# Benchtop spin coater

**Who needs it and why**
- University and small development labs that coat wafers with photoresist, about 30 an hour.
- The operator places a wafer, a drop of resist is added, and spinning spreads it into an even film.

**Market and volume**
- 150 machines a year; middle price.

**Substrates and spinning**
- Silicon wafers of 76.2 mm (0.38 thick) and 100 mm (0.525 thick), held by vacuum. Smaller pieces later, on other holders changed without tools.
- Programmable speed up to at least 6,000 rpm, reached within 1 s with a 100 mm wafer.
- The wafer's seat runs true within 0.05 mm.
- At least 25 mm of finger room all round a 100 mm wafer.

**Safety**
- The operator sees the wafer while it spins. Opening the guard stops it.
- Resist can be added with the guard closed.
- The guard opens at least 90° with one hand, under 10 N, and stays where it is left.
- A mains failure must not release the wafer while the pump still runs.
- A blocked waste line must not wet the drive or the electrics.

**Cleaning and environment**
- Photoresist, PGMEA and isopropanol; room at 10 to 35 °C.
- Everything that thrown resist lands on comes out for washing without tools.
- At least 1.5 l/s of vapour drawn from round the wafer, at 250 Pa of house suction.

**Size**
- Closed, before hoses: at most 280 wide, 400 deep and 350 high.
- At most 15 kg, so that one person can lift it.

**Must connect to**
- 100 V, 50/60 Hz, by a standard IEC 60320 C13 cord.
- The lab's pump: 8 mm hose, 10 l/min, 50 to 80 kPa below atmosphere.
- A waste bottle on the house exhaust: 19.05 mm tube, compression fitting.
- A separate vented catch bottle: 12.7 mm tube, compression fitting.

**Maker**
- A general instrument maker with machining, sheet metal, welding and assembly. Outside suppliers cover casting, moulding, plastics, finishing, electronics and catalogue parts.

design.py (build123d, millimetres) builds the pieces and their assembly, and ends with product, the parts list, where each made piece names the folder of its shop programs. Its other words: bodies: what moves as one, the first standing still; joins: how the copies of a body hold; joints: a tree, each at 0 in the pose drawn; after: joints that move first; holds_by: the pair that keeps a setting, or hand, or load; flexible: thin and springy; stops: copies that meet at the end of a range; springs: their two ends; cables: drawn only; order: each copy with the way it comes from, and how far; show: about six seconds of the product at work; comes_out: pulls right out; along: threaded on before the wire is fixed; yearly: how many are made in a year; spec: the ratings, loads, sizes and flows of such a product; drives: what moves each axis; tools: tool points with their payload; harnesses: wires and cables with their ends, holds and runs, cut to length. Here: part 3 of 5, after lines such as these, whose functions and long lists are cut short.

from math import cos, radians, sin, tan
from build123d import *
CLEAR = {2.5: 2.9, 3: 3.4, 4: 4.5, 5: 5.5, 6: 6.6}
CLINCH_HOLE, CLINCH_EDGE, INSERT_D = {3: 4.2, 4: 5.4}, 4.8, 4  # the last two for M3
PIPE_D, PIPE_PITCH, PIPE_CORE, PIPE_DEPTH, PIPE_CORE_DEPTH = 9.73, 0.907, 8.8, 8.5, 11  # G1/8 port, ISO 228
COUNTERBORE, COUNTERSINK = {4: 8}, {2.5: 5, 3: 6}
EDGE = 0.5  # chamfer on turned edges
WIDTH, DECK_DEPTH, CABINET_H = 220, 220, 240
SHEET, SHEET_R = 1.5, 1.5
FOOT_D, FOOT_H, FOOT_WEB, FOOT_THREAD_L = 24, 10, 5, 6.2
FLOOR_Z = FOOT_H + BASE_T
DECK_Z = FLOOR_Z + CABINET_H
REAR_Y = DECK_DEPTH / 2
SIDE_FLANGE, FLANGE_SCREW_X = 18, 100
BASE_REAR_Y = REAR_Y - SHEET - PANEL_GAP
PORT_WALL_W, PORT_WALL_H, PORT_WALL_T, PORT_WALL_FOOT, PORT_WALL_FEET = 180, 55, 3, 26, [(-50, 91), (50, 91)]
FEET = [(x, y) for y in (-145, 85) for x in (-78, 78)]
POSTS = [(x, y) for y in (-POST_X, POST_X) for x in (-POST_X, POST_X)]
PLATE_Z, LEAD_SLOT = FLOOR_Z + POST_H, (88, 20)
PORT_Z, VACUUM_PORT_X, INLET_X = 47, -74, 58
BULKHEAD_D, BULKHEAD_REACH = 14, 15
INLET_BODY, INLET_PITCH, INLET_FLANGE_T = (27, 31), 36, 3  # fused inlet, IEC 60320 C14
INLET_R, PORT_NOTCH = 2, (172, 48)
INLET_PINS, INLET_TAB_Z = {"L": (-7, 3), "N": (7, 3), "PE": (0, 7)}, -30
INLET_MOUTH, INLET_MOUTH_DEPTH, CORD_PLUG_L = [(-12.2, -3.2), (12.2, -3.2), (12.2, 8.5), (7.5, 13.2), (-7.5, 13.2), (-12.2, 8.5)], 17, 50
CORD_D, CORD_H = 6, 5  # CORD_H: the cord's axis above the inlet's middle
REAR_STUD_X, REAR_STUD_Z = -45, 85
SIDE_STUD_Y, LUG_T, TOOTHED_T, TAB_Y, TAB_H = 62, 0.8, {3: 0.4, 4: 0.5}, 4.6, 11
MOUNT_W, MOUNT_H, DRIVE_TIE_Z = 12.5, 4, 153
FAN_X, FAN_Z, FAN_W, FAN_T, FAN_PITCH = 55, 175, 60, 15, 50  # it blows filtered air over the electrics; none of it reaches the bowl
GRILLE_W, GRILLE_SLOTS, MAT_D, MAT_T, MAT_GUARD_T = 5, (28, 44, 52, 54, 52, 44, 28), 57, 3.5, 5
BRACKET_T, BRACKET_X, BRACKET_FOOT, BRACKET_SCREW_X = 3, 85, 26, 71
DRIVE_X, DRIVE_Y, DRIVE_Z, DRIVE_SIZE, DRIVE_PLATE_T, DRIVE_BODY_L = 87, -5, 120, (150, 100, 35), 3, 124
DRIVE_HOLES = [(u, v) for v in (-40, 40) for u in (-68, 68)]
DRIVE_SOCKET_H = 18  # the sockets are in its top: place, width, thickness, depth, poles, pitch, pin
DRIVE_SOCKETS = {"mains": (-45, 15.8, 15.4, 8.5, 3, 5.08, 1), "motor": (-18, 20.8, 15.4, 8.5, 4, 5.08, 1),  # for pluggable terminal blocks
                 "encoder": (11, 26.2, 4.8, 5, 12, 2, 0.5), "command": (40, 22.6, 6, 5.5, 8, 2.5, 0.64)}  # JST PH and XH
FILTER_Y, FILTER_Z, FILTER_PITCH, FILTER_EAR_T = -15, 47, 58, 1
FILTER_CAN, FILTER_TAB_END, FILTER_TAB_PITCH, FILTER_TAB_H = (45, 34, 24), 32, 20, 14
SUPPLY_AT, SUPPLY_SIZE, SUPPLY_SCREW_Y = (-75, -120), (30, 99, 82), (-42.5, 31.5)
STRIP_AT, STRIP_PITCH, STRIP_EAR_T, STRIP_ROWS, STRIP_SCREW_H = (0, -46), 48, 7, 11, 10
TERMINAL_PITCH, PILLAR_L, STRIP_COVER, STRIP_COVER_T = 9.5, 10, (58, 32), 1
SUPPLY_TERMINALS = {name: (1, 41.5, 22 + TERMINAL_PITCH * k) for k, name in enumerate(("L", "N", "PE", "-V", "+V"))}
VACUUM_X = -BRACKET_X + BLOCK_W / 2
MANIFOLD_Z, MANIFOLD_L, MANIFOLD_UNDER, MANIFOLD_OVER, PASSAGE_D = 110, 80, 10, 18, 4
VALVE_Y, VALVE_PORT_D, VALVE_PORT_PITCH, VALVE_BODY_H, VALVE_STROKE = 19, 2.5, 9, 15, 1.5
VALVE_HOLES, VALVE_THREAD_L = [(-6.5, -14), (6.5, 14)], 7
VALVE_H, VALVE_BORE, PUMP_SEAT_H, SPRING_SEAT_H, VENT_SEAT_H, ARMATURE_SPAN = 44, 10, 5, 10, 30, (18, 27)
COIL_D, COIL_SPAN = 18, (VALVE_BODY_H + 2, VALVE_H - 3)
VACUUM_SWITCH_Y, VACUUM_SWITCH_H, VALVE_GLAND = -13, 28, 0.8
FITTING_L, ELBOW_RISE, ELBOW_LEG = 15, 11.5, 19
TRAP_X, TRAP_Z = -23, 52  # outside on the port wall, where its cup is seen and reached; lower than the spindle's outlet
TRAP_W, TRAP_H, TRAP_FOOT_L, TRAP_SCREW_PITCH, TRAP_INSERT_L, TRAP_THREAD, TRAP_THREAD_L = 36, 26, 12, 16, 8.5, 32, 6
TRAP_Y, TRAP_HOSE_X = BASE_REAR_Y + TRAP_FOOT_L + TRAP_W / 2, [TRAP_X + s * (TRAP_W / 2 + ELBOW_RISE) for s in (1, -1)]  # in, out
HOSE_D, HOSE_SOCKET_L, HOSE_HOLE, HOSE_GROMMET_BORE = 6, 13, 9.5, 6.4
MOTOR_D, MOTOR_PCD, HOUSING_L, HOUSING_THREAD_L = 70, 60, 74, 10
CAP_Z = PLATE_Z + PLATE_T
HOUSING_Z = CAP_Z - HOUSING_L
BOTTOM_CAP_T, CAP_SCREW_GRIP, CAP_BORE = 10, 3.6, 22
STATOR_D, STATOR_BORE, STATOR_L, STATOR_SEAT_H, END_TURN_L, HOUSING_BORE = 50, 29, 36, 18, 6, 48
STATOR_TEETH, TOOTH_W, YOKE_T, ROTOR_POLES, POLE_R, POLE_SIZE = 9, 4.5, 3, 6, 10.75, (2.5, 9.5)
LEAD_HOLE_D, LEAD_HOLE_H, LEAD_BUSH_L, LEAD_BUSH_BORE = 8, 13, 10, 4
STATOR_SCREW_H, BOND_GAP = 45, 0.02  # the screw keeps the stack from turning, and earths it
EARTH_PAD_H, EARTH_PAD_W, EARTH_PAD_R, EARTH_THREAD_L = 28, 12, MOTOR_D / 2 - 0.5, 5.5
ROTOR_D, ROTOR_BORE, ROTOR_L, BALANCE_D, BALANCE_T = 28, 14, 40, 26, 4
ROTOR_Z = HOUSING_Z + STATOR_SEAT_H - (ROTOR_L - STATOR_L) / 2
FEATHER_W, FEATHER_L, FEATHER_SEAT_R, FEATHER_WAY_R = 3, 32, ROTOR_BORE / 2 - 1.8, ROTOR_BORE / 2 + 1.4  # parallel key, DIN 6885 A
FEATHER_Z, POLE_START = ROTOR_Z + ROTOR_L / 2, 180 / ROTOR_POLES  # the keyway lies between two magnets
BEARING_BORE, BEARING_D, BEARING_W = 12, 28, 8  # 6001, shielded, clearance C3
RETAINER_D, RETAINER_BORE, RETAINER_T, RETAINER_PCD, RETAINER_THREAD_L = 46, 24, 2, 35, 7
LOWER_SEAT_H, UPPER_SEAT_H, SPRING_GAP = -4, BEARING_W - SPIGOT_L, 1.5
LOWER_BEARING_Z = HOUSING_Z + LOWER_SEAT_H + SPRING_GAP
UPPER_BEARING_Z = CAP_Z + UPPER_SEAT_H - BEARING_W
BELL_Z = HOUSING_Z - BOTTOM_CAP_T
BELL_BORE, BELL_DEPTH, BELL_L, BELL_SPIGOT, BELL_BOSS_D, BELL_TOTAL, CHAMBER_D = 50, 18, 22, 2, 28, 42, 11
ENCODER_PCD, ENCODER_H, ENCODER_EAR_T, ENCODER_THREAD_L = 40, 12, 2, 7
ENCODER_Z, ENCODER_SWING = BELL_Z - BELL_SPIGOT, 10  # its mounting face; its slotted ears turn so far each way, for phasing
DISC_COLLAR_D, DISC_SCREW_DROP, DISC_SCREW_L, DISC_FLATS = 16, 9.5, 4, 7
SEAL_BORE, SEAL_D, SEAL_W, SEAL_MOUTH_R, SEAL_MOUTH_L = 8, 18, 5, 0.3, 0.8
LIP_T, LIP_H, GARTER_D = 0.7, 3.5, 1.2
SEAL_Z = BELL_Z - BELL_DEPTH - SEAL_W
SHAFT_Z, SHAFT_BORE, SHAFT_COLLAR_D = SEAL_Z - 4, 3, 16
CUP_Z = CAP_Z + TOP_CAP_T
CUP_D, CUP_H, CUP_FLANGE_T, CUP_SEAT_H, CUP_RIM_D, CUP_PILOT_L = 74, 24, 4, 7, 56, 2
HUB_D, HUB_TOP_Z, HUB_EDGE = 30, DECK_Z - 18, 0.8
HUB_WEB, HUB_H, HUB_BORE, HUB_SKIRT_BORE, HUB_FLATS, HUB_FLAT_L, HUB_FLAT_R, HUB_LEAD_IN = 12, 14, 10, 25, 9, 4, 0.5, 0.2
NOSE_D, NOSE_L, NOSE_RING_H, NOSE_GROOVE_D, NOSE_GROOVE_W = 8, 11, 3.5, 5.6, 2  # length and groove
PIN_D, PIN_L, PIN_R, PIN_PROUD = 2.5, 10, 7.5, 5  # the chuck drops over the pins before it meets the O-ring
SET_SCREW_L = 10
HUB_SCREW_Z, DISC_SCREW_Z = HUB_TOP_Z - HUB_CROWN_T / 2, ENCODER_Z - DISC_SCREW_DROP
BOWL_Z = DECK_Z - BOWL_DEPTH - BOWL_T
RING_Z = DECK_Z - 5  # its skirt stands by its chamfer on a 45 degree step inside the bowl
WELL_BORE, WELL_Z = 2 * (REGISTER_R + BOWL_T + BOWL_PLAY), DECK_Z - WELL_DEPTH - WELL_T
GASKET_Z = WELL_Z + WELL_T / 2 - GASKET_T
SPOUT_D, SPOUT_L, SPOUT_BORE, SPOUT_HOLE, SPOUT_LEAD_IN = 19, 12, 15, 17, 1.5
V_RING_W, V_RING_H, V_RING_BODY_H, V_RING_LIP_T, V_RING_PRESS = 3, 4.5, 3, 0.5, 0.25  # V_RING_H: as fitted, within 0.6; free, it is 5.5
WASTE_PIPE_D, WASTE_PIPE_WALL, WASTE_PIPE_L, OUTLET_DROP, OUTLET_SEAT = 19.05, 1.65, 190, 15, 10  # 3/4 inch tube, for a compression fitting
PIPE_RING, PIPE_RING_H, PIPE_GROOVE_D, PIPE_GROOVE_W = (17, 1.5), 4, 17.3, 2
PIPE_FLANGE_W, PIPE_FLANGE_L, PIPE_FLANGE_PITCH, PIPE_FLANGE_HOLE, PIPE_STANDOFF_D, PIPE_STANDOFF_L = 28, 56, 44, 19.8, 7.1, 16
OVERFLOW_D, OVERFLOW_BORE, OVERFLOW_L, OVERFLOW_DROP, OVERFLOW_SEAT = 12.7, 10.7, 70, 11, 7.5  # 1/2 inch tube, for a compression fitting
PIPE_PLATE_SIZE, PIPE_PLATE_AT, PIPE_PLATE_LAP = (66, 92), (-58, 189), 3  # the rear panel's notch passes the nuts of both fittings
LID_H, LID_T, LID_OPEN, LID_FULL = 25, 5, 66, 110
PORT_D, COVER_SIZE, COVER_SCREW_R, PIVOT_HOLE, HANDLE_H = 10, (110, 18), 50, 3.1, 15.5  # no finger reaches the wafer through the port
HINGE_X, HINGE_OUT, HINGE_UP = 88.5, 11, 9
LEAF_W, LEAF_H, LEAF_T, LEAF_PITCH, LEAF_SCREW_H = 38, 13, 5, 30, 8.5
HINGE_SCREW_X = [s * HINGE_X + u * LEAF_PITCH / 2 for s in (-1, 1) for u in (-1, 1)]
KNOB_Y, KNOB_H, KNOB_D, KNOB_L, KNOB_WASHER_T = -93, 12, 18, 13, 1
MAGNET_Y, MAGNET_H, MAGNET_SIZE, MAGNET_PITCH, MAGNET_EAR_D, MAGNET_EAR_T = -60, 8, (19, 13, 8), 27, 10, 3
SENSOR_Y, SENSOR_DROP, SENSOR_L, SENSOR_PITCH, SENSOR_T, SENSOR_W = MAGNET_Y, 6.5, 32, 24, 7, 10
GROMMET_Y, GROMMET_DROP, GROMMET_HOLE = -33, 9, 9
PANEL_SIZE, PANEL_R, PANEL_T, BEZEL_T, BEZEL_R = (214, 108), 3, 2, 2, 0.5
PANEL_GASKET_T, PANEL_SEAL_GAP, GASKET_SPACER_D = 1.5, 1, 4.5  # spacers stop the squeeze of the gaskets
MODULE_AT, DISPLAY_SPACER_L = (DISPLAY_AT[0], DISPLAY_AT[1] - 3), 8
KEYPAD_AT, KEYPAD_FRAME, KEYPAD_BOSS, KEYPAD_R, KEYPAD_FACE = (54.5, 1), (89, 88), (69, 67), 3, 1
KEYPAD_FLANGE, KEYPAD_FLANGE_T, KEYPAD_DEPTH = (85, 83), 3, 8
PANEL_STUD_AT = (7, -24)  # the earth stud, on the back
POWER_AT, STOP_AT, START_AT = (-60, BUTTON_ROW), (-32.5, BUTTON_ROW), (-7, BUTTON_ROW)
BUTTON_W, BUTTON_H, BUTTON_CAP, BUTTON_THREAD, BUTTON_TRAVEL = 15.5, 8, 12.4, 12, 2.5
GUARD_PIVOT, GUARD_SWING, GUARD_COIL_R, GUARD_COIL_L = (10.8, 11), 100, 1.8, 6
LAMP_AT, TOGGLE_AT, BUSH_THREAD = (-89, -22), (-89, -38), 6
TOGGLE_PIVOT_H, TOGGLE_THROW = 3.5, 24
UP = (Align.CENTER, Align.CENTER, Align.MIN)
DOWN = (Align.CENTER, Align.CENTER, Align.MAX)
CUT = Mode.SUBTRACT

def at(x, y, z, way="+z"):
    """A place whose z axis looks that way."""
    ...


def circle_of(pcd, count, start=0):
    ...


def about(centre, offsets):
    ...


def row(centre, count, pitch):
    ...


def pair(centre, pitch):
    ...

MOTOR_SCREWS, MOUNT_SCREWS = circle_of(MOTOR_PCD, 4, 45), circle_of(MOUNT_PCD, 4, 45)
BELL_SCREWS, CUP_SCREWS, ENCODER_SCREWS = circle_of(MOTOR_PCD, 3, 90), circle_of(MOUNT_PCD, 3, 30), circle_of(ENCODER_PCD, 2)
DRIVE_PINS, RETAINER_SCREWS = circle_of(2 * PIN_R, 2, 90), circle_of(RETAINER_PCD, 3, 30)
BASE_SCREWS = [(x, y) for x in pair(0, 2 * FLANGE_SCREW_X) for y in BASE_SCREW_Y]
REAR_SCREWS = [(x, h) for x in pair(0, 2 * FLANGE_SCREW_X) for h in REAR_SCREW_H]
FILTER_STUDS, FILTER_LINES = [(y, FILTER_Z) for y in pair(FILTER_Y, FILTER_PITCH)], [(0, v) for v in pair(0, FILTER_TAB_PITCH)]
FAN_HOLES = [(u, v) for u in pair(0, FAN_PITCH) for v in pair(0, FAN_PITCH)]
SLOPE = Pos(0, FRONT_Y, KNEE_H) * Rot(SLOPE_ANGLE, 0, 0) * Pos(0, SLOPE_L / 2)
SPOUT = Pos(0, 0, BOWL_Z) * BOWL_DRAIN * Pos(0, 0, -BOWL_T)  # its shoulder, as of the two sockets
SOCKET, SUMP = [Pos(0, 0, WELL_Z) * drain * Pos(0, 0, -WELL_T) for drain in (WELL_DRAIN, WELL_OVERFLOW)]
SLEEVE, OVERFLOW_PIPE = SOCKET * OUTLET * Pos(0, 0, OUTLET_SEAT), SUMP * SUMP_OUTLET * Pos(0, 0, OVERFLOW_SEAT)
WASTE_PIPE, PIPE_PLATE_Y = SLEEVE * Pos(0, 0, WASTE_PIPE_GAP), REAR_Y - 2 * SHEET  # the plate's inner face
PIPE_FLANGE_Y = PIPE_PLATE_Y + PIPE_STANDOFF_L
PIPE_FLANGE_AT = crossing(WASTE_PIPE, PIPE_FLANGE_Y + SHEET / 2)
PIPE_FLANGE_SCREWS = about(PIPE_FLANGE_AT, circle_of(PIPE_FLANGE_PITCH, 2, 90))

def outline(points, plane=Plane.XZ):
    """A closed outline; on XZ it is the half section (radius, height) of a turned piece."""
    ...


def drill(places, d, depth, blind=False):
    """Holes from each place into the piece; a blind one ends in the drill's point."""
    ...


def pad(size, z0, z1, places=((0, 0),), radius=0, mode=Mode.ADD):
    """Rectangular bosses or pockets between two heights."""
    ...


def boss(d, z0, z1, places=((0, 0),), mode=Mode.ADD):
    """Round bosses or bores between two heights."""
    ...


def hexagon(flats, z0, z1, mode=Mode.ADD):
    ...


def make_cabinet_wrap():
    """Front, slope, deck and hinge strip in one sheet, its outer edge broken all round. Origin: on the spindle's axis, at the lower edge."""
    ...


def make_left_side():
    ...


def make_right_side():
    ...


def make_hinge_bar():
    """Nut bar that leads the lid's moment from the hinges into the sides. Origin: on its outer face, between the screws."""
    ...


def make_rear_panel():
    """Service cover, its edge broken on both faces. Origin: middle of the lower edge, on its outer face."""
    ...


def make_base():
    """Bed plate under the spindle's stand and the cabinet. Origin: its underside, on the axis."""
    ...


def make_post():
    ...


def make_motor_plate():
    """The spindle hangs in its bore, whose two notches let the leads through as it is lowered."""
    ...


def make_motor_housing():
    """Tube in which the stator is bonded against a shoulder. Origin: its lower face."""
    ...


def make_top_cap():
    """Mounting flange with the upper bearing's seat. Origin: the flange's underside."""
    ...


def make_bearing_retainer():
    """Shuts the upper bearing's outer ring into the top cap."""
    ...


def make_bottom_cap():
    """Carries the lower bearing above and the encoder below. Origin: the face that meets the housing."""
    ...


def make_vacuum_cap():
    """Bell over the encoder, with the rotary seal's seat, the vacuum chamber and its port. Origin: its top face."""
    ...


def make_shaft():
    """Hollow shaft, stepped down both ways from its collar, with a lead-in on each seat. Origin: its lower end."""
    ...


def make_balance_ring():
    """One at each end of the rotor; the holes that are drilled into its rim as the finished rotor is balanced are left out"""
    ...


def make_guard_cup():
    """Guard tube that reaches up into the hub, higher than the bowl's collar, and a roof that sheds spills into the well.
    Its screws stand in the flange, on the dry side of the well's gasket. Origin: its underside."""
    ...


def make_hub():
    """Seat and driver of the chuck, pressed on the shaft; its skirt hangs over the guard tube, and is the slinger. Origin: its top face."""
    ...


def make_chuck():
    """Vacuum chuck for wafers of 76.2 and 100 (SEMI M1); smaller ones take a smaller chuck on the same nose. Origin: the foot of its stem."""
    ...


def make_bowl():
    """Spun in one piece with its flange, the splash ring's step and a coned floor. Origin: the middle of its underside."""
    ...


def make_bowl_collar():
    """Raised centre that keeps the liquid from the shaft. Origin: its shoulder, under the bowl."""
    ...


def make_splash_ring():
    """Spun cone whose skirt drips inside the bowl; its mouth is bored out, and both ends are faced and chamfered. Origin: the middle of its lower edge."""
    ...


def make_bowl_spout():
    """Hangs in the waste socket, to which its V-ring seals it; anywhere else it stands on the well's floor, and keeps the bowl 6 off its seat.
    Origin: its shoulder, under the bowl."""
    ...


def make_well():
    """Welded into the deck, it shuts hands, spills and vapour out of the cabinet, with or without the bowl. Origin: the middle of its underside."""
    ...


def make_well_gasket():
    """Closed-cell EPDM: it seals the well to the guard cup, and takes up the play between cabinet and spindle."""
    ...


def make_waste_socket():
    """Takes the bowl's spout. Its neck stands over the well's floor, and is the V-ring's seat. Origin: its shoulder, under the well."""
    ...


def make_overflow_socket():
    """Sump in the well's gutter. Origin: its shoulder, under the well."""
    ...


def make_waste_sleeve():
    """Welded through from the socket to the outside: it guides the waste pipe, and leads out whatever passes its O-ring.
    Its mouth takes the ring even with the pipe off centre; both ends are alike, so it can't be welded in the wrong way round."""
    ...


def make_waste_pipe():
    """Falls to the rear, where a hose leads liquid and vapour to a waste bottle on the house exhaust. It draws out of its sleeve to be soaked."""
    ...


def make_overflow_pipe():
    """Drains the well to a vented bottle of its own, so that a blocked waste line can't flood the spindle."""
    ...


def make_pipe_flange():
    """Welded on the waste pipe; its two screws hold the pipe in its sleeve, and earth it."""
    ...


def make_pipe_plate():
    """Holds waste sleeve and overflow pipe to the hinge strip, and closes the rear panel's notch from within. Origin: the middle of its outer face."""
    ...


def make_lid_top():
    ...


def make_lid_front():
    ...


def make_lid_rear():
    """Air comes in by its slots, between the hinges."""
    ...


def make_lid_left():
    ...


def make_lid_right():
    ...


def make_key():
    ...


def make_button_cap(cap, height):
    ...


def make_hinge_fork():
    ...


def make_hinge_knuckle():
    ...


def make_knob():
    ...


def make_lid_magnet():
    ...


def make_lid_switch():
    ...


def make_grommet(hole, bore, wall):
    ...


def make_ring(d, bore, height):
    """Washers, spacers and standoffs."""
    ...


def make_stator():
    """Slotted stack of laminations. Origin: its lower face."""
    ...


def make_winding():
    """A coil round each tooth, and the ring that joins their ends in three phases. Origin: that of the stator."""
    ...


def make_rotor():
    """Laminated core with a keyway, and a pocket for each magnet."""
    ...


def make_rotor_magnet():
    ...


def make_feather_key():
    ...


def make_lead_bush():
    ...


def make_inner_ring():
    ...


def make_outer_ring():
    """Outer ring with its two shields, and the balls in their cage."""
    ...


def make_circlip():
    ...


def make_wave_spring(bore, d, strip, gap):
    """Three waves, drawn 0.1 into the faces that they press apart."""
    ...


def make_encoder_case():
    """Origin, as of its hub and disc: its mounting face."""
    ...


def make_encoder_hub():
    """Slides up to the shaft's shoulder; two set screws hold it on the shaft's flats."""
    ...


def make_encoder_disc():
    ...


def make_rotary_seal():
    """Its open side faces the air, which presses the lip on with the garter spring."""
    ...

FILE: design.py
def make_v_ring():
    """Stretched from a bore of 16 over the spout; it is drawn a little into the spout and into its seat. Origin: its back, against the bowl."""
    bore, tip = SPOUT_D / 2 - V_RING_PRESS, -V_RING_H - V_RING_PRESS
    r, root = SPOUT_D / 2 + V_RING_W, SPOUT_D / 2 + 2 * V_RING_LIP_T
    with BuildPart() as ring:
        revolve(outline([(bore, 0), (r, 0), (r, -V_RING_BODY_H), (root, -V_RING_BODY_H), (r, tip + V_RING_LIP_T), (r, tip),
                         (r - V_RING_LIP_T, tip), (bore, -V_RING_BODY_H - V_RING_LIP_T)]), Axis.Z)
    return ring.part


def make_o_ring(bore, cord):
    with BuildPart() as ring:
        Torus((bore + cord) / 2, cord / 2)
    return ring.part


# ================================================================ bought: vacuum parts (z = 0 is the face that they sit on)
def make_push_fitting():
    with BuildPart() as fitting:
        boss(PIPE_D, -6, 0)
        hexagon(13, 0, 6)
        boss(11.5, 6, FITTING_L - 2)
        boss(10, FITTING_L - 2, FITTING_L)
        boss(PASSAGE_D, -6, FITTING_L, mode=CUT)
    return fitting.part


def make_elbow():
    with BuildPart() as elbow:
        boss(PIPE_D, -6, 0)
        hexagon(13, 0, 4.5)
        boss(12, 4.5, ELBOW_RISE + 6.5)
        with Locations(at(0, 0, ELBOW_RISE, "+y")):
            Cylinder(5.5, ELBOW_LEG, align=UP)
            Cylinder(PASSAGE_D / 2, ELBOW_LEG, align=UP, mode=CUT)
        boss(PASSAGE_D + 1, -6, ELBOW_RISE + 3, mode=CUT)
    return elbow.part


def make_bulkhead():
    """Socket for an 8 hose outside, elbow for a 6 hose inside."""
    with BuildPart() as bulkhead:
        boss(BULKHEAD_D, 0, 12)
        boss(12.5, 12, 15)
        hexagon(17, -4, 0)
        boss(12, -BULKHEAD_REACH - 6.5, -4)
        with Locations(at(0, 0, -BULKHEAD_REACH, "+y")):
            Cylinder(5.5, ELBOW_LEG, align=UP)
            Cylinder(PASSAGE_D / 2, ELBOW_LEG, align=UP, mode=CUT)
        drill([at(0, ELBOW_LEG, -BULKHEAD_REACH, "+y")], HOSE_D, HOSE_SOCKET_L)
        boss(PASSAGE_D + 1, -BULKHEAD_REACH - 3, 0, mode=CUT)
        boss(8, -2, 15, mode=CUT)
    return bulkhead.part


def make_valve_body():
    """Pump seat below, vent seat above, and the chuck's port between them. The spring shuts the vent, so a dead coil keeps the wafer held."""
    with BuildPart() as valve:
        pad((20, 35), 0, VALVE_BODY_H, radius=1.5)
        pad((20, 20), VALVE_BODY_H, VALVE_H, radius=3)
        add(make_valve_coil(), mode=CUT)
        pad((6, 12), *COIL_SPAN, [(x, 0) for x in pair(0, 20)], mode=CUT)
        boss(VALVE_BORE, SPRING_SEAT_H, VENT_SEAT_H, mode=CUT)
        boss(VALVE_BORE - 1.6, PUMP_SEAT_H, SPRING_SEAT_H, mode=CUT)
        boss(VALVE_PORT_D, 0, VALVE_H, mode=CUT)
        boss(VALVE_PORT_D, 0, 8, [(0, -VALVE_PORT_PITCH)], CUT)
        pad((3, VALVE_PORT_PITCH), 6, 9, [(0, -6)], mode=CUT)
        boss(5.2, 0, VALVE_GLAND, [(0, 0), (0, -VALVE_PORT_PITCH)], CUT)
        boss(CLEAR[3], 0, VALVE_BODY_H, VALVE_HOLES, CUT)
    return valve.part


def make_valve_coil():
    with BuildPart() as coil:
        boss(COIL_D, *COIL_SPAN)
        boss(VALVE_BORE + 2, *COIL_SPAN, mode=CUT)
    return coil.part


def make_valve_plunger():
    """Armature with two flats for the air, and a tip for each seat."""
    with BuildPart() as plunger:
        boss(VALVE_BORE - 0.1, *ARMATURE_SPAN)
        pad((2, VALVE_BORE), *ARMATURE_SPAN, [(x, 0) for x in pair(0, VALVE_BORE - 0.8)], mode=CUT)
        boss(VALVE_PORT_D + 1.5, PUMP_SEAT_H + VALVE_STROKE, VENT_SEAT_H)
    return plunger.part


def make_vacuum_switch():
    with BuildPart() as switch:
        boss(PIPE_D, -6, 0)
        hexagon(14, 0, 6)
        boss(24, 6, 16)
        boss(19, 16, VACUUM_SWITCH_H)
        boss(3, -6, 9, mode=CUT)
    return switch.part


def make_trap_head():
    """Inlet on the right, with a drip nozzle that ends above a full cup; outlet on the left. Origin: the middle of the ports' axis."""
    inlet, outlet, roof = at(TRAP_W / 2, 0, 0, "+x"), at(-TRAP_W / 2, 0, 0, "-x"), TRAP_THREAD_L - TRAP_H / 2
    with BuildPart() as head:
        pad((TRAP_W, TRAP_W), *pair(0, TRAP_H), radius=4)
        pad((26, TRAP_FOOT_L), *pair(0, 18), [(0, -(TRAP_W + TRAP_FOOT_L) / 2)])
        boss(TRAP_THREAD, -TRAP_H / 2, roof, mode=CUT)
        boss(7, roof - 4, roof)
        drill([inlet, outlet], PIPE_D, PIPE_DEPTH)
        drill([inlet], PASSAGE_D, TRAP_W / 2)
        drill([outlet], PASSAGE_D, TRAP_W / 2 - 7)
        boss(PASSAGE_D + 0.5, -TRAP_H / 2, 3, [(0, 0), (-7, 0)], CUT)
        drill([at(x, BASE_REAR_Y - TRAP_Y, 0, "-y") for x in pair(0, TRAP_SCREW_PITCH)], 4, TRAP_INSERT_L)
    return head.part


def make_trap_cup():
    """Origin: its shoulder."""
    with BuildPart() as cup:
        boss(35, -27, 0)
        fillet(cup.edges().group_by(Axis.Z)[0], 4)
        boss(TRAP_THREAD, 0, TRAP_THREAD_L)
        boss(28, -24.5, TRAP_THREAD_L, mode=CUT)
    return cup.part


# ================================================================ bought: electrics (z = 0 is the mounting face)
def make_servo_drive():
    length, height, depth = DRIVE_SIZE
    with BuildPart() as drive:
        pad((length, height), 0, DRIVE_PLATE_T, radius=2)
        pad((DRIVE_BODY_L, height), DRIVE_PLATE_T, depth, radius=1)
        pad((6, height), depth - 7, depth, row((0, 0), 15, 8), mode=CUT)  # between the cooling fins
        boss(CLEAR[4], 0, DRIVE_PLATE_T, DRIVE_HOLES, CUT)
        for u, width, thick, deep, poles, pitch, pin in DRIVE_SOCKETS.values():
            pad((width, 2 * deep), *pair(DRIVE_SOCKET_H, thick), [(u, height / 2)], mode=CUT)
            pad((pin, 2 * (deep - 1)), *pair(DRIVE_SOCKET_H, pin), row((u, height / 2 - deep), poles, pitch))
    return drive.part


def make_filter_potting():
    """Resin round the choke and capacitors, with the bushes that insulate the tabs from the can."""
    length, width, height = FILTER_CAN
    with BuildPart() as potting:
        pad((length - 2 * FILTER_EAR_T, width - 2 * FILTER_EAR_T), FILTER_EAR_T, height - FILTER_EAR_T, radius=2)
        pad((length + 3, 7), *pair(FILTER_TAB_H, 12.5), FILTER_LINES)
        pad((2 * FILTER_TAB_END, LUG_T), *pair(FILTER_TAB_H, 6.3), FILTER_LINES, mode=CUT)
    return potting.part


def make_filter_terminal():
    """One line through the filter, with a tab 6.3 at each end."""
    with BuildPart() as terminal:
        pad((2 * FILTER_TAB_END, LUG_T), *pair(FILTER_TAB_H, 6.3))
        chamfer(terminal.edges().filter_by(Axis.Y), 0.8)
    return terminal.part


def make_mains_filter():
    with BuildPart() as can:
        with BuildSketch():
            SlotCenterToCenter(FILTER_PITCH, 11)
        extrude(amount=FILTER_EAR_T)
        pad(FILTER_CAN[:2], 0, FILTER_CAN[2], radius=3)
        add(make_filter_potting(), mode=CUT)
        pad((2 * FILTER_TAB_END, LUG_T), *pair(FILTER_TAB_H, 6.3), FILTER_LINES, mode=CUT)
        boss(CLEAR[4], 0, FILTER_EAR_T, [(u, 0) for u in pair(0, FILTER_PITCH)], CUT)
    return can.part


def make_power_supply():
    """Stands on its edge, with five screw terminals at the rear end."""
    width, length, height = SUPPLY_SIZE
    with BuildPart() as supply:
        pad((width, length), 0, height)
        pad((width, 28), 2, height, [(5, length / 2)], mode=CUT)
        with Locations(*[at(*screw, "+x") for screw in SUPPLY_TERMINALS.values()]):
            Cylinder(3, 3, align=DOWN)
            with Locations((0, 0, -3)):
                Box(12, TERMINAL_PITCH, 9, align=DOWN)
                with GridLocations(0, TERMINAL_PITCH, 1, 2):
                    Box(12, 1.2, 14)
        with BuildSketch(Plane.YZ.offset(width / 2)), Locations((-7, height / 2)), HexLocations(4, 10, 8):
            RegularPolygon(3, 6)
        extrude(amount=-1.5, mode=CUT)  # vents of the cover
        boss(3, 0, 5, [(0, y) for y in SUPPLY_SCREW_Y], CUT)
    return supply.part


def make_terminal_strip():
    with BuildPart() as strip:
        pad((STRIP_PITCH + 9, 22), 0, STRIP_EAR_T, radius=1.5)
        pad((1.2, 22), STRIP_EAR_T, 15, [(TERMINAL_PITCH * k, 0) for k in range(-2, 3)])
        boss(6, STRIP_EAR_T, STRIP_SCREW_H, [(TERMINAL_PITCH * (k - 1.5), y) for k in range(4) for y in pair(0, STRIP_ROWS)])
        boss(CLEAR[3], 0, STRIP_EAR_T, [(u, 0) for u in pair(0, STRIP_PITCH)], CUT)
    return strip.part

def make_inlet():
    """IEC 60320 C14, with the fuse drawer under the socket."""
    with BuildPart() as inlet:
        pad((44, 36), 0, INLET_FLANGE_T, radius=4)
        pad(INLET_BODY, -22, 0, radius=INLET_R)
        extrude(outline(INLET_MOUTH, Plane.XY.offset(INLET_FLANGE_T)), INLET_MOUTH_DEPTH, dir=(0, 0, -1), mode=CUT)
        pad((2, 4), INLET_FLANGE_T - INLET_MOUTH_DEPTH, -1, INLET_PINS.values())
        pad((22, 7), INLET_FLANGE_T, INLET_FLANGE_T + 1, [(0, -10)], radius=1)
        pad((0.8, 4.8), INLET_TAB_Z, -22, INLET_PINS.values())
        boss(CLEAR[3], 0, INLET_FLANGE_T, [(u, 0) for u in pair(0, INLET_PITCH)], CUT)
    return inlet.part


def make_cord_plug():
    """IEC 60320 C13, moulded onto the cord. Origin: that of the inlet."""
    with BuildPart() as plug:
        with BuildSketch(Plane.XY.offset(INLET_FLANGE_T - INLET_MOUTH_DEPTH)):
            Polygon(*INLET_MOUTH, align=None)
            offset(amount=-0.4, kind=Kind.INTERSECTION)
            with Locations(*INLET_PINS.values()):
                Rectangle(1.96, 4, mode=CUT)  # the contacts grip the pins
        extrude(amount=INLET_MOUTH_DEPTH + 1)
        for z, size in ((INLET_FLANGE_T + 1, (25, 18)), (22, (25, 18)), (34, (14, 14))):
            with BuildSketch(Plane.XY.offset(z)), Locations((0, CORD_H)):
                RectangleRounded(*size, 3)
        loft(ruled=True)
        with Locations((0, CORD_H, 34)):
            Cone(5.5, 4, CORD_PLUG_L - 34, align=UP)
    return plug.part


def make_earth_tab():
    """Angled 6.3 blade, DIN 46244."""
    with BuildPart() as tab:
        boss(6.3, 0, LUG_T)
        pad((6.3, TAB_Y), 0, LUG_T, [(0, TAB_Y / 2)])
        pad((6.3, LUG_T), 0, TAB_H, [(0, TAB_Y)])
        boss(3.2, 0, LUG_T, mode=CUT)
    return tab.part


def make_tie_mount():
    with BuildPart() as mount:
        pad((MOUNT_W, MOUNT_W), 0, 1.2, radius=1)
        pad((6, 7), 1.2, MOUNT_H)
        pad((6, 3.4), 1.2, MOUNT_H - 1.2, mode=CUT)
    return mount.part


def make_fan_frame():
    with BuildPart() as frame:
        pad((FAN_W, FAN_W), 0, FAN_T, radius=4)
        boss(FAN_W - 3, 0, FAN_T, mode=CUT)
        pad((FAN_W - 1, 3), 0, 2)
        pad((3, FAN_W - 1), 0, 2)
        boss(25, 0, 2)
        boss(8, 2, 11)
        boss(CLEAR[4], 0, FAN_T, FAN_HOLES, CUT)
    return frame.part


def make_fan_rotor():
    with BuildPart() as rotor:
        boss(25, 2.5, FAN_T - 1)
        with Locations((0, 0, 8.2)), PolarLocations(18.5, 7):
            Box(16, 13, 0.8, rotation=(40, 0, 0))
        boss(8.1, 2.5, 11, mode=CUT)
    return rotor.part


def make_filter_mat():
    with BuildPart() as mat:
        boss(MAT_D, 0, MAT_T)
    return mat.part


def make_mat_guard():
    """Grille that holds the filter mat against the rear panel."""
    with BuildPart() as guard:
        pad((FAN_W + 4, FAN_W + 4), 0, MAT_GUARD_T, radius=6)
        boss(MAT_D, 0, MAT_T, mode=CUT)
        with BuildSketch():
            for r in (26, 18.5, 11):
                Circle(r)
                Circle(r - 6, mode=CUT)
            for angle in (45, 135):
                Rectangle(FAN_W, 2, rotation=angle, mode=CUT)
        extrude(amount=MAT_GUARD_T, mode=CUT)
        boss(CLEAR[4], 0, MAT_GUARD_T, FAN_HOLES, CUT)
    return guard.part


def make_foot():
    with BuildPart() as foot:
        Cone(FOOT_D / 2 - 2, FOOT_D / 2, FOOT_H, align=UP)
        boss(10, 0, FOOT_H - FOOT_WEB, mode=CUT)
        boss(CLEAR[4], 0, FOOT_H, mode=CUT)
    return foot.part


# ================================================================ standard fasteners
HEADS = {"ISO4762": {2.5: (4.5, 2.5, 2), 3: (5.5, 3, 2.5), 4: (7, 4, 3), 6: (10, 6, 5)},  # across, high, key
         "ISO7045": {3: (5.6, 2.4, 0), 4: (8, 3.1, 0)},
         "ISO7046": {2.5: (4.7, 1.5, 0), 3: (5.5, 1.65, 0)},
         "ISO7380": {3: (5.7, 1.65, 2)}}
NUTS = {2.5: (5, 2), 3: (5.5, 2.4), 4: (7, 3.2), 5: (8, 4)}  # across flats, high
DOME_D, DOME_H, DOME_THREAD_L = 7.6, 10, 6  # of the M5 dome nut
THUMB_D, THUMB_H = 10, 8  # a wider head would foul the waste pipe on its way out
CLINCH_NUTS, CLINCH_SHANK = {3: (6.3, 1.5), 4: (7.9, 2)}, 0.9


def cross_recess(d, z0, z1):
    pad((0.95 * d, 0.22 * d), z0, z1, mode=CUT)
    pad((0.22 * d, 0.95 * d), z0, z1, mode=CUT)


def make_screw(standard, d, length):
    across, high, key = HEADS[standard][d]
    with BuildPart() as screw:
        boss(across, 0, high)
        fillet(screw.edges().group_by(Axis.Z)[-1], 0.1 * d if standard == "ISO4762" else 0.55 * high)
        boss(d, -length, 0)
        chamfer(screw.edges().group_by(Axis.Z)[0], 0.12 * d)
        if key:
            hexagon(key, 0.45 * high, high, CUT)
        else:
            cross_recess(d, 0.4 * high, high)
    return screw.part


def make_countersunk_screw(d, length):
    """ISO 7046. Origin: in the mouth of its countersink."""
    (across, high, _), neck = HEADS["ISO7046"][d], (d - COUNTERSINK[d]) / 2
    top = neck + high
    with BuildPart() as screw:
        revolve(outline([(0, top - length), (d / 2, top - length), (d / 2, neck), (across / 2, neck + (across - d) / 2), (across / 2, top), (0, top)]), Axis.Z)
        chamfer(screw.edges().group_by(Axis.Z)[0], 0.12 * d)
        cross_recess(d, neck, top)
    return screw.part


def make_thumb_screw(d, length):
    """Turned by hand; its knurl is left out."""
    with BuildPart() as screw:
        boss(THUMB_D, 0, THUMB_H)
        chamfer(screw.edges().filter_by(GeomType.CIRCLE), EDGE)
        boss(d, -length, 0)
        chamfer(screw.edges().group_by(Axis.Z)[0], 0.12 * d)
    return screw.part


def make_set_screw(d, length=SET_SCREW_L):
    with BuildPart() as screw:
        boss(d, -length, 0)
        chamfer(screw.edges().group_by(Axis.Z)[0], 0.12 * d)
        hexagon(d / 2, -0.7 * d, 0, CUT)
    return screw.part


def make_nut(d, flats, high):
    r, ease = flats / 2, min(0.06 * flats, 0.25 * high)
    with BuildPart() as nut:
        revolve(outline([(d / 2, 0), (r - 0.05, 0), (1.2 * r, 1.3 * ease), (1.2 * r, high - 1.3 * ease), (r - 0.05, high), (d / 2, high)]), Axis.Z)
        hexagon(flats, 0, high, Mode.INTERSECT)
    return nut.part


def make_lock_nut(d):
    """ISO 10511."""
    flats, high = NUTS[d]
    with BuildPart() as nut:
        add(make_nut(d, flats, high))
        revolve(outline([(d / 2, high), (0.47 * flats, high), (0.4 * flats, d + 1), (d / 2, d + 1)]), Axis.Z)
    return nut.part


def make_dome_nut(d):
    """DIN 1587."""
    flats, high = NUTS[d]
    with BuildPart() as nut:
        add(make_nut(d, flats, high))
        boss(DOME_D, high, DOME_H - DOME_D / 2)
        with Locations((0, 0, DOME_H - DOME_D / 2)):
            Sphere(DOME_D / 2, 0, 90, align=UP)
        boss(d, 0, DOME_THREAD_L, mode=CUT)
    return nut.part


def make_clinch_nut(d):
    across, high = CLINCH_NUTS[d]
    with BuildPart() as nut:
        boss(across, 0, high)
        boss(CLINCH_HOLE[d], -CLINCH_SHANK, 0)
        boss(d, -CLINCH_SHANK, high, mode=CUT)
    return nut.part


def make_insert():
    with BuildPart() as insert:
        boss(INSERT_D, -LID_T, 0)
        boss(3, -LID_T, 0, mode=CUT)
    return insert.part


def make_toothed_washer(d):
    """DIN 6797 A."""
    with BuildPart() as washer:
        with BuildSketch():
            Circle(d)
            Circle(d / 2 + 0.1, mode=CUT)
            with PolarLocations(d, 8):
                Rectangle(0.5 * d, 0.3 * d, mode=CUT)
        extrude(amount=TOOTHED_T[d])
    return washer.part


def make_pillar():
    with BuildPart() as pillar:
        hexagon(5.5, 0, PILLAR_L)
        boss(3, 0, PILLAR_L, mode=CUT)
    return pillar.part


def make_grooved_pin():
    """ISO 8745: the ridges beside its three grooves bite into the hole."""
    with BuildPart() as pin:
        add(make_pin(PIN_D, PIN_L))
        boss(0.6, 0, PIN_L / 2, circle_of(PIN_D - 0.52, 3))
        boss(0.25, 0, PIN_L / 2, circle_of(PIN_D, 3), CUT)
    return pin.part


def make_pin(d, length):
    """Pins and studs."""
    with BuildPart() as pin:
        Cylinder(d / 2, length, align=UP)
        chamfer(pin.edges().group_by(Axis.Z)[-1], 0.1 * d)
    return pin.part


# ================================================================ places
HINGE_AXIS = (0, REAR_Y + HINGE_OUT, DECK_Z + HINGE_UP)
LID = Pos(*HINGE_AXIS) * Rot(-LID_OPEN, 0, 0) * Pos(0, -REAR_Y - HINGE_OUT, -HINGE_UP)  # the middle of the lid's rim
PANEL = Pos(0, 0, FLOOR_Z) * SLOPE * Pos(0, 0, PANEL_SEAL_GAP + PANEL_T)  # the middle of the control plate's face
GUARD_AXIS = PANEL * at(*POWER_AT, 0) * at(0, *GUARD_PIVOT)
LEVER = PANEL * at(*TOGGLE_AT, TOGGLE_PIVOT_H) * Rot(TOGGLE_THROW / 2, 0, 0)  # the toggle, thrown to off
WASTE_END, OVERFLOW_END = WASTE_PIPE * at(0, 0, WASTE_PIPE_L), OVERFLOW_PIPE * at(0, 0, OVERFLOW_L)  # the pipes' open ends
PANEL_SEAT_Z, PANEL_GASKET_Z = -PANEL_T - PANEL_SEAL_GAP, -PANEL_T - (PANEL_SEAL_GAP + PANEL_GASKET_T) / 2
BOTH_SIDES = ((1, "+x"), (-1, "-x"))
LEAD_TO_REAR = Rot(0, 0, 180)  # power leaves the spindle at the rear, signals at the front
INSIDE_X, INSIDE_Y, COVER_TOP, WASHER_T = WIDTH / 2 - LID_T, DECK_DEPTH / 2 - LID_T, LID_H + LID_T, 0.5
VALVE_AT = (VACUUM_X, VALVE_Y, MANIFOLD_Z + MANIFOLD_OVER)
ELBOW_Z, PORT_WALL_Y, DISPLAY_Z = BELL_Z - BELL_TOTAL, BASE_REAR_Y - PORT_WALL_T, -PANEL_T - DISPLAY_SPACER_L
FAN_SCREWS, FAN_Y = about((FAN_X, FAN_Z), FAN_HOLES), REAR_Y - SHEET - FAN_T
ELBOWS = {"spindle": at(0, 0, ELBOW_Z, "-z"), "manifold": at(VACUUM_X, -MANIFOLD_L / 2, MANIFOLD_Z, "-y") * Rot(0, 0, 180),
          "trap in": at(TRAP_X + TRAP_W / 2, TRAP_Y, TRAP_Z, "+x") * Rot(0, 0, 90),
          "trap out": at(TRAP_X - TRAP_W / 2, TRAP_Y, TRAP_Z, "-x") * Rot(0, 0, -90)}
KEYPAD_NUT_Z, INLET, FILTER = PANEL_SEAT_Z - KEYPAD_FLANGE_T, at(INLET_X, BASE_REAR_Y, PORT_Z, "+y"), at(DRIVE_X, FILTER_Y, FILTER_Z, "-x")
DRIVE_SOCKET_X, (DRIVE_FRONT_Y, DRIVE_REAR_Y) = DRIVE_X - DRIVE_SOCKET_H, pair(DRIVE_Y, DRIVE_BODY_L)
MOTOR_EARTH = at(0, EARTH_PAD_R, HOUSING_Z + EARTH_PAD_H, "+y")
EARTH_TABS = [at(-FLANGE_SCREW_X, SIDE_STUD_Y, FLOOR_Z + SHEET), PANEL * at(*PANEL_STUD_AT, -PANEL_T, "-z"),
              at(REAR_STUD_X, REAR_Y - SHEET, REAR_STUD_Z, "-y")]
TIE_MOUNTS = {  # what each is stuck to, and where; the bundle lies along a mount's y
    "reed rear": ("Left side-1", at(SHEET - WIDTH / 2, -55, 215, "+x") * Rot(0, 0, -45)),
    "reed front": ("Left side-1", at(SHEET - WIDTH / 2, -105, 200, "+x") * Rot(0, 0, -90)),
    "lid lead": ("Power supply-1", at(SUPPLY_AT[0], -160, FLOOR_Z + SUPPLY_SIZE[2]) * Rot(0, 0, 90)),
    "trap hose": ("Vacuum bracket-1", at(-BRACKET_X, 20, 58, "+x") * Rot(0, 0, 90)),
    "drive feed": ("Servo drive-1", at(DRIVE_SOCKET_X, DRIVE_REAR_Y, DRIVE_TIE_Z, "+y")),
    "command": ("Servo drive-1", at(61, DRIVE_FRONT_Y, DRIVE_TIE_Z, "-y") * Rot(0, 0, 25)),
    "floor": ("Base-1", at(48, -76, FLOOR_Z) * Rot(0, 0, 90)),
    "supply": ("Power supply-1", at(SUPPLY_AT[0], -100, FLOOR_Z + SUPPLY_SIZE[2])),
    "fan": ("Rear panel-1", at(FAN_X - 15, REAR_Y - SHEET, 123, "-y")),
    "switches": ("Keypad-1", PANEL * at(KEYPAD_AT[0] - 26, KEYPAD_AT[1], -KEYPAD_DEPTH, "-z"))}

if __name__ == "__main__":
    clinch_nut, nut_m3, nut_m4, washer_m3 = make_clinch_nut(4), make_nut(3, *NUTS[3]), make_nut(4, *NUTS[4]), make_ring(7, 3.2, WASHER_T)
    pan_m3x6, pan_m3x10, pan_m4x8 = make_screw("ISO7045", 3, 6), make_screw("ISO7045", 3, 10), make_screw("ISO7045", 4, 8)
    cap_m3x20, cap_m4x12, pan_m4x16 = make_screw("ISO4762", 3, 20), make_screw("ISO4762", 4, 12), make_screw("ISO7045", 4, 16)
    insert_m3, lock_nut_m4, gasket_spacer = make_insert(), make_lock_nut(4), make_ring(GASKET_SPACER_D, 3.2, PANEL_SEAL_GAP)
    key, post, foot, elbow, tie_mount = make_key(), make_post(), make_foot(), make_elbow(), make_tie_mount()
    button_cap = make_button_cap((BUTTON_CAP, BUTTON_CAP), BUTTON_H)
    assembly = Compound(children=[
        at(0, 0, FOOT_H) * make_base(),  # Base-1
        *[at(x, y, 0) * foot for x, y in FEET],  # Foot
        *[at(x, y, FOOT_H - FOOT_WEB, "-z") * make_screw("ISO7045", 4, 10) for x, y in FEET],  # Foot screw
        *[at(x, y, FLOOR_Z) * post for x, y in POSTS],  # Post
        *[at(x, y, FOOT_H, "-z") * make_screw("ISO4762", 6, 20) for x, y in POSTS],  # Post screw
        at(0, 0, PLATE_Z) * make_motor_plate(),  # Motor plate-1
        *[at(x, y, CAP_Z) * make_screw("ISO4762", 6, 20) for x, y in POSTS],  # Plate screw

        at(0, 0, HOUSING_Z) * LEAD_TO_REAR * make_motor_housing(),  # Motor housing-1
        at(0, 0, HOUSING_Z + STATOR_SEAT_H) * LEAD_TO_REAR * make_stator(),  # Motor stator-1
        at(0, 0, HOUSING_Z + STATOR_SEAT_H) * LEAD_TO_REAR * make_winding(),  # Motor winding-1
        at(0, 0, ROTOR_Z) * make_rotor(),  # Motor rotor-1
        *[Rot(0, 0, POLE_START + 360 * k / ROTOR_POLES) * at(POLE_R, 0, ROTOR_Z) * make_rotor_magnet() for k in range(ROTOR_POLES)],  # Rotor magnet
        *[at(0, 0, z) * make_balance_ring() for z in (ROTOR_Z - BALANCE_T, ROTOR_Z + ROTOR_L)],  # Balance ring
        at(0, MOTOR_D / 2, HOUSING_Z + LEAD_HOLE_H, "+y") * make_lead_bush(),  # Lead bush-1
        at(0, STATOR_D / 2 - BOND_GAP + SET_SCREW_L, HOUSING_Z + STATOR_SCREW_H, "+y") * make_set_screw(4),  # Stator set screw-1
        MOTOR_EARTH * make_toothed_washer(4),  # Housing earth washer-1
        MOTOR_EARTH * at(0, 0, TOOTHED_T[4] + LUG_T) * make_screw("ISO7045", 4, 6),  # Housing earth screw-1
        at(FEATHER_SEAT_R, 0, FEATHER_Z, "+x") * make_feather_key(),  # Feather key-1
        at(0, 0, SHAFT_Z) * make_shaft(),  # Shaft-1
        *[at(0, 0, z) * make_inner_ring() for z in (LOWER_BEARING_Z, UPPER_BEARING_Z)],  # Bearing inner ring
        *[at(0, 0, z) * make_outer_ring() for z in (LOWER_BEARING_Z, UPPER_BEARING_Z)],  # Bearing outer ring
        at(0, 0, HOUSING_Z + LOWER_SEAT_H) * make_wave_spring(22.6, 27.4, 0.3, SPRING_GAP),  # Wave spring-1
        at(0, 0, CAP_Z) * make_top_cap(),  # Top cap-1
        at(0, 0, UPPER_BEARING_Z - RETAINER_T) * make_bearing_retainer(),  # Bearing retainer-1
        *[at(x, y, UPPER_BEARING_Z - RETAINER_T, "-z") * make_screw("ISO7380", 3, 8) for x, y in RETAINER_SCREWS],  # Retainer screw
        at(0, 0, UPPER_BEARING_Z + BEARING_W) * make_circlip(),  # Shaft circlip-1
        at(0, 0, HOUSING_Z) * make_bottom_cap(),  # Bottom cap-1
        *[at(x, y, CAP_Z + CAP_SCREW_GRIP) * cap_m4x12 for x, y in MOTOR_SCREWS],  # Top cap screw
        *[at(x, y, HOUSING_Z - CAP_SCREW_GRIP, "-z") * cap_m4x12 for x, y in MOTOR_SCREWS],  # Bottom cap screw
        *[at(x, y, CUP_Z) * make_screw("ISO4762", 4, 16) for x, y in MOUNT_SCREWS],  # Spindle screw
        at(0, 0, ENCODER_Z, "-z") * make_encoder_case(),  # Encoder case-1
        at(0, 0, ENCODER_Z, "-z") * make_encoder_hub(),  # Encoder hub-1
        at(0, 0, ENCODER_Z, "-z") * make_encoder_disc(),  # Encoder disc-1
        *[at(s * (DISC_FLATS / 2 + DISC_SCREW_L), 0, DISC_SCREW_Z, way) * make_set_screw(3, DISC_SCREW_L) for s, way in BOTH_SIDES],  # Encoder set screw
        *[at(x, y, ENCODER_Z - ENCODER_EAR_T, "-z") * make_ring(6, 2.7, WASHER_T) for x, y in ENCODER_SCREWS],  # Encoder washer
        *[at(x, y, ENCODER_Z - ENCODER_EAR_T - WASHER_T, "-z") * make_screw("ISO4762", 2.5, 8) for x, y in ENCODER_SCREWS],  # Encoder screw
        at(0, 0, BELL_Z) * make_vacuum_cap(),  # Vacuum cap-1
        at(0, 0, SEAL_Z) * make_rotary_seal(),  # Rotary seal-1
        at(0, 0, SEAL_Z + LIP_H) * make_o_ring(SEAL_BORE + 2 * LIP_T - 0.1, GARTER_D),  # Seal garter-1
        *[at(x, y, BELL_Z - BELL_L, "-z") * make_screw("ISO4762", 3, 30) for x, y in BELL_SCREWS],  # Vacuum cap screw
        *[place * elbow for place in ELBOWS.values()],  # Elbow fitting
        at(0, 0, CUP_Z) * make_guard_cup(),  # Guard cup-1
        *[at(x, y, CUP_Z + CUP_FLANGE_T) * washer_m3 for x, y in CUP_SCREWS],  # Guard cup washer
        *[at(x, y, CUP_Z + CUP_FLANGE_T + WASHER_T) * make_screw("ISO4762", 3, 12) for x, y in CUP_SCREWS],  # Guard cup screw
        at(0, 0, HUB_TOP_Z) * make_hub(),  # Hub-1
        *[at(s * (HUB_FLATS / 2 + SET_SCREW_L), 0, HUB_SCREW_Z, way) * make_set_screw(3) for s, way in BOTH_SIDES],  # Hub set screw
        *[at(x, y, HUB_TOP_Z + PIN_PROUD - PIN_L) * make_grooved_pin() for x, y in DRIVE_PINS],  # Drive pin
        at(0, 0, HUB_TOP_Z + NOSE_RING_H) * make_o_ring(5.5, 1.5),  # Nose O-ring-1
        at(0, 0, HUB_TOP_Z) * make_chuck(),  # Chuck-1

        at(0, 0, BOWL_Z) * make_bowl(),  # Bowl-1
        at(0, 0, BOWL_Z) * make_bowl_collar(),  # Bowl collar-1
        SPOUT * make_bowl_spout(),  # Bowl spout-1
        SPOUT * make_v_ring(),  # Spout V-ring-1
        at(0, 0, RING_Z) * make_splash_ring(),  # Splash ring-1
        at(0, 0, WELL_Z) * make_well(),  # Well-1
        at(0, 0, GASKET_Z) * make_well_gasket(),  # Well gasket-1
        SOCKET * make_waste_socket(),  # Waste socket-1
        SLEEVE * make_waste_sleeve(),  # Waste sleeve-1
        WASTE_PIPE * make_waste_pipe(),  # Waste pipe-1
        WASTE_PIPE * at(0, 0, PIPE_RING_H) * make_o_ring(*PIPE_RING),  # Pipe O-ring-1
        at(PIPE_FLANGE_AT[0], PIPE_FLANGE_Y, PIPE_FLANGE_AT[1], "+y") * make_pipe_flange(),  # Pipe flange-1
        *[at(x, PIPE_PLATE_Y, z, "+y") * make_ring(PIPE_STANDOFF_D, 4, PIPE_STANDOFF_L) for x, z in PIPE_FLANGE_SCREWS],  # Pipe standoff
        *[at(x, PIPE_FLANGE_Y + SHEET, z, "+y") * make_thumb_screw(4, 8) for x, z in PIPE_FLANGE_SCREWS],  # Pipe screw
        SUMP * make_overflow_socket(),  # Overflow socket-1
        OVERFLOW_PIPE * make_overflow_pipe(),  # Overflow pipe-1
        at(PIPE_PLATE_AT[0], PIPE_PLATE_Y + SHEET, PIPE_PLATE_AT[1], "-y") * make_pipe_plate(),  # Pipe plate-1

        at(0, 0, FLOOR_Z) * make_cabinet_wrap(),  # Cabinet wrap-1
        at(-WIDTH / 2, 0, FLOOR_Z) * make_left_side(),  # Left side-1
        at(WIDTH / 2, 0, FLOOR_Z) * make_right_side(),  # Right side-1
        at(0, REAR_Y - SHEET, DECK_Z - LEAF_SCREW_H, "-y") * make_hinge_bar(),  # Hinge bar-1
        *[at(x, y, FLOOR_Z + SHEET) * clinch_nut for x, y in BASE_SCREWS],  # Base clinch nut
        *[at(x, y, FOOT_H, "-z") * pan_m4x16 for x, y in BASE_SCREWS],  # Base screw
        at(0, REAR_Y, FLOOR_Z) * make_rear_panel(),  # Rear panel-1
        *[at(x, REAR_Y - 2 * SHEET, FLOOR_Z + h, "-y") * clinch_nut for x, h in REAR_SCREWS],  # Rear clinch nut
        *[at(x, REAR_Y, FLOOR_Z + h, "+y") * pan_m4x8 for x, h in REAR_SCREWS],  # Rear screw
        at(FAN_X, FAN_Y, FAN_Z, "+y") * make_fan_frame(),  # Fan frame-1
        at(FAN_X, FAN_Y, FAN_Z, "+y") * make_fan_rotor(),  # Fan rotor-1
        at(FAN_X, REAR_Y, FAN_Z, "+y") * make_filter_mat(),  # Filter mat-1
        at(FAN_X, REAR_Y, FAN_Z, "+y") * make_mat_guard(),  # Mat guard-1
        *[at(x, REAR_Y + MAT_GUARD_T, z, "+y") * make_screw("ISO7045", 4, 30) for x, z in FAN_SCREWS],  # Fan screw
        *[at(x, FAN_Y, z, "-y") * lock_nut_m4 for x, z in FAN_SCREWS],  # Fan nut
        at(-WIDTH / 2, SENSOR_Y, DECK_Z - SENSOR_DROP, "-x") * make_lid_switch(),  # Lid switch-1
        *[at(-WIDTH / 2 - SENSOR_T, y, DECK_Z - SENSOR_DROP, "-x") * make_screw("ISO7045", 3, 12) for y in pair(SENSOR_Y, SENSOR_PITCH)],  # Lid switch screw
        *[at(SHEET - WIDTH / 2, y, DECK_Z - SENSOR_DROP, "+x") * nut_m3 for y in pair(SENSOR_Y, SENSOR_PITCH)],  # Lid switch nut
        at(-WIDTH / 2, GROMMET_Y, DECK_Z - GROMMET_DROP, "-x") * make_grommet(GROMMET_HOLE, 4, SHEET),  # Grommet-1

        *[Pos(x, 0, 0) * Pos(*HINGE_AXIS) * make_hinge_fork() for x in (-HINGE_X, HINGE_X)],  # Hinge fork
        *[LID * at(x, REAR_Y + HINGE_OUT, HINGE_UP) * make_hinge_knuckle() for x in (-HINGE_X, HINGE_X)],  # Hinge knuckle
        *[at(x, REAR_Y + LEAF_T, DECK_Z - LEAF_SCREW_H, "+y") * pan_m3x10 for x in HINGE_SCREW_X],  # Fork screw

        *[LID * at(x, REAR_Y + LEAF_T, LEAF_SCREW_H, "+y") * pan_m3x10 for x in HINGE_SCREW_X],  # Knuckle screw
        *[LID * at(x, REAR_Y, LEAF_SCREW_H, "+y") * insert_m3 for x in HINGE_SCREW_X],  # Hinge insert
        *[LID * at(-WIDTH / 2, y, MAGNET_H, "-x") * insert_m3 for y in pair(MAGNET_Y, MAGNET_PITCH)],  # Magnet insert
        LID * at(0, COVER_SCREW_R, COVER_TOP) * insert_m3,  # Handle insert-1
        LID * at(0, 0, LID_H - LID_T) * make_lid_top(),  # Lid top-1
        LID * at(0, -INSIDE_Y, 0, "-y") * make_lid_front(),  # Lid front wall-1
        LID * at(0, INSIDE_Y, 0, "+y") * make_lid_rear(),  # Lid rear wall-1
        LID * at(-INSIDE_X, 0, 0, "-x") * make_lid_left(),  # Lid left wall-1
        LID * at(INSIDE_X, 0, 0, "+x") * make_lid_right(),  # Lid right wall-1
        LID * at(WIDTH / 2, KNOB_Y, KNOB_H, "+x") * make_knob(),  # Knob-1
        LID * at(INSIDE_X, KNOB_Y, KNOB_H, "-x") * make_ring(10, 5.3, KNOB_WASHER_T),  # Knob washer-1
        LID * at(INSIDE_X - KNOB_WASHER_T, KNOB_Y, KNOB_H, "-x") * make_dome_nut(5),  # Knob nut-1
        LID * at(-WIDTH / 2, MAGNET_Y, MAGNET_H, "-x") * make_lid_magnet(),  # Lid magnet-1
        *[LID * at(-WIDTH / 2 - MAGNET_EAR_T, y, MAGNET_H, "-x") * make_screw("ISO7045", 3, 8) for y in pair(MAGNET_Y, MAGNET_PITCH)],  # Magnet screw
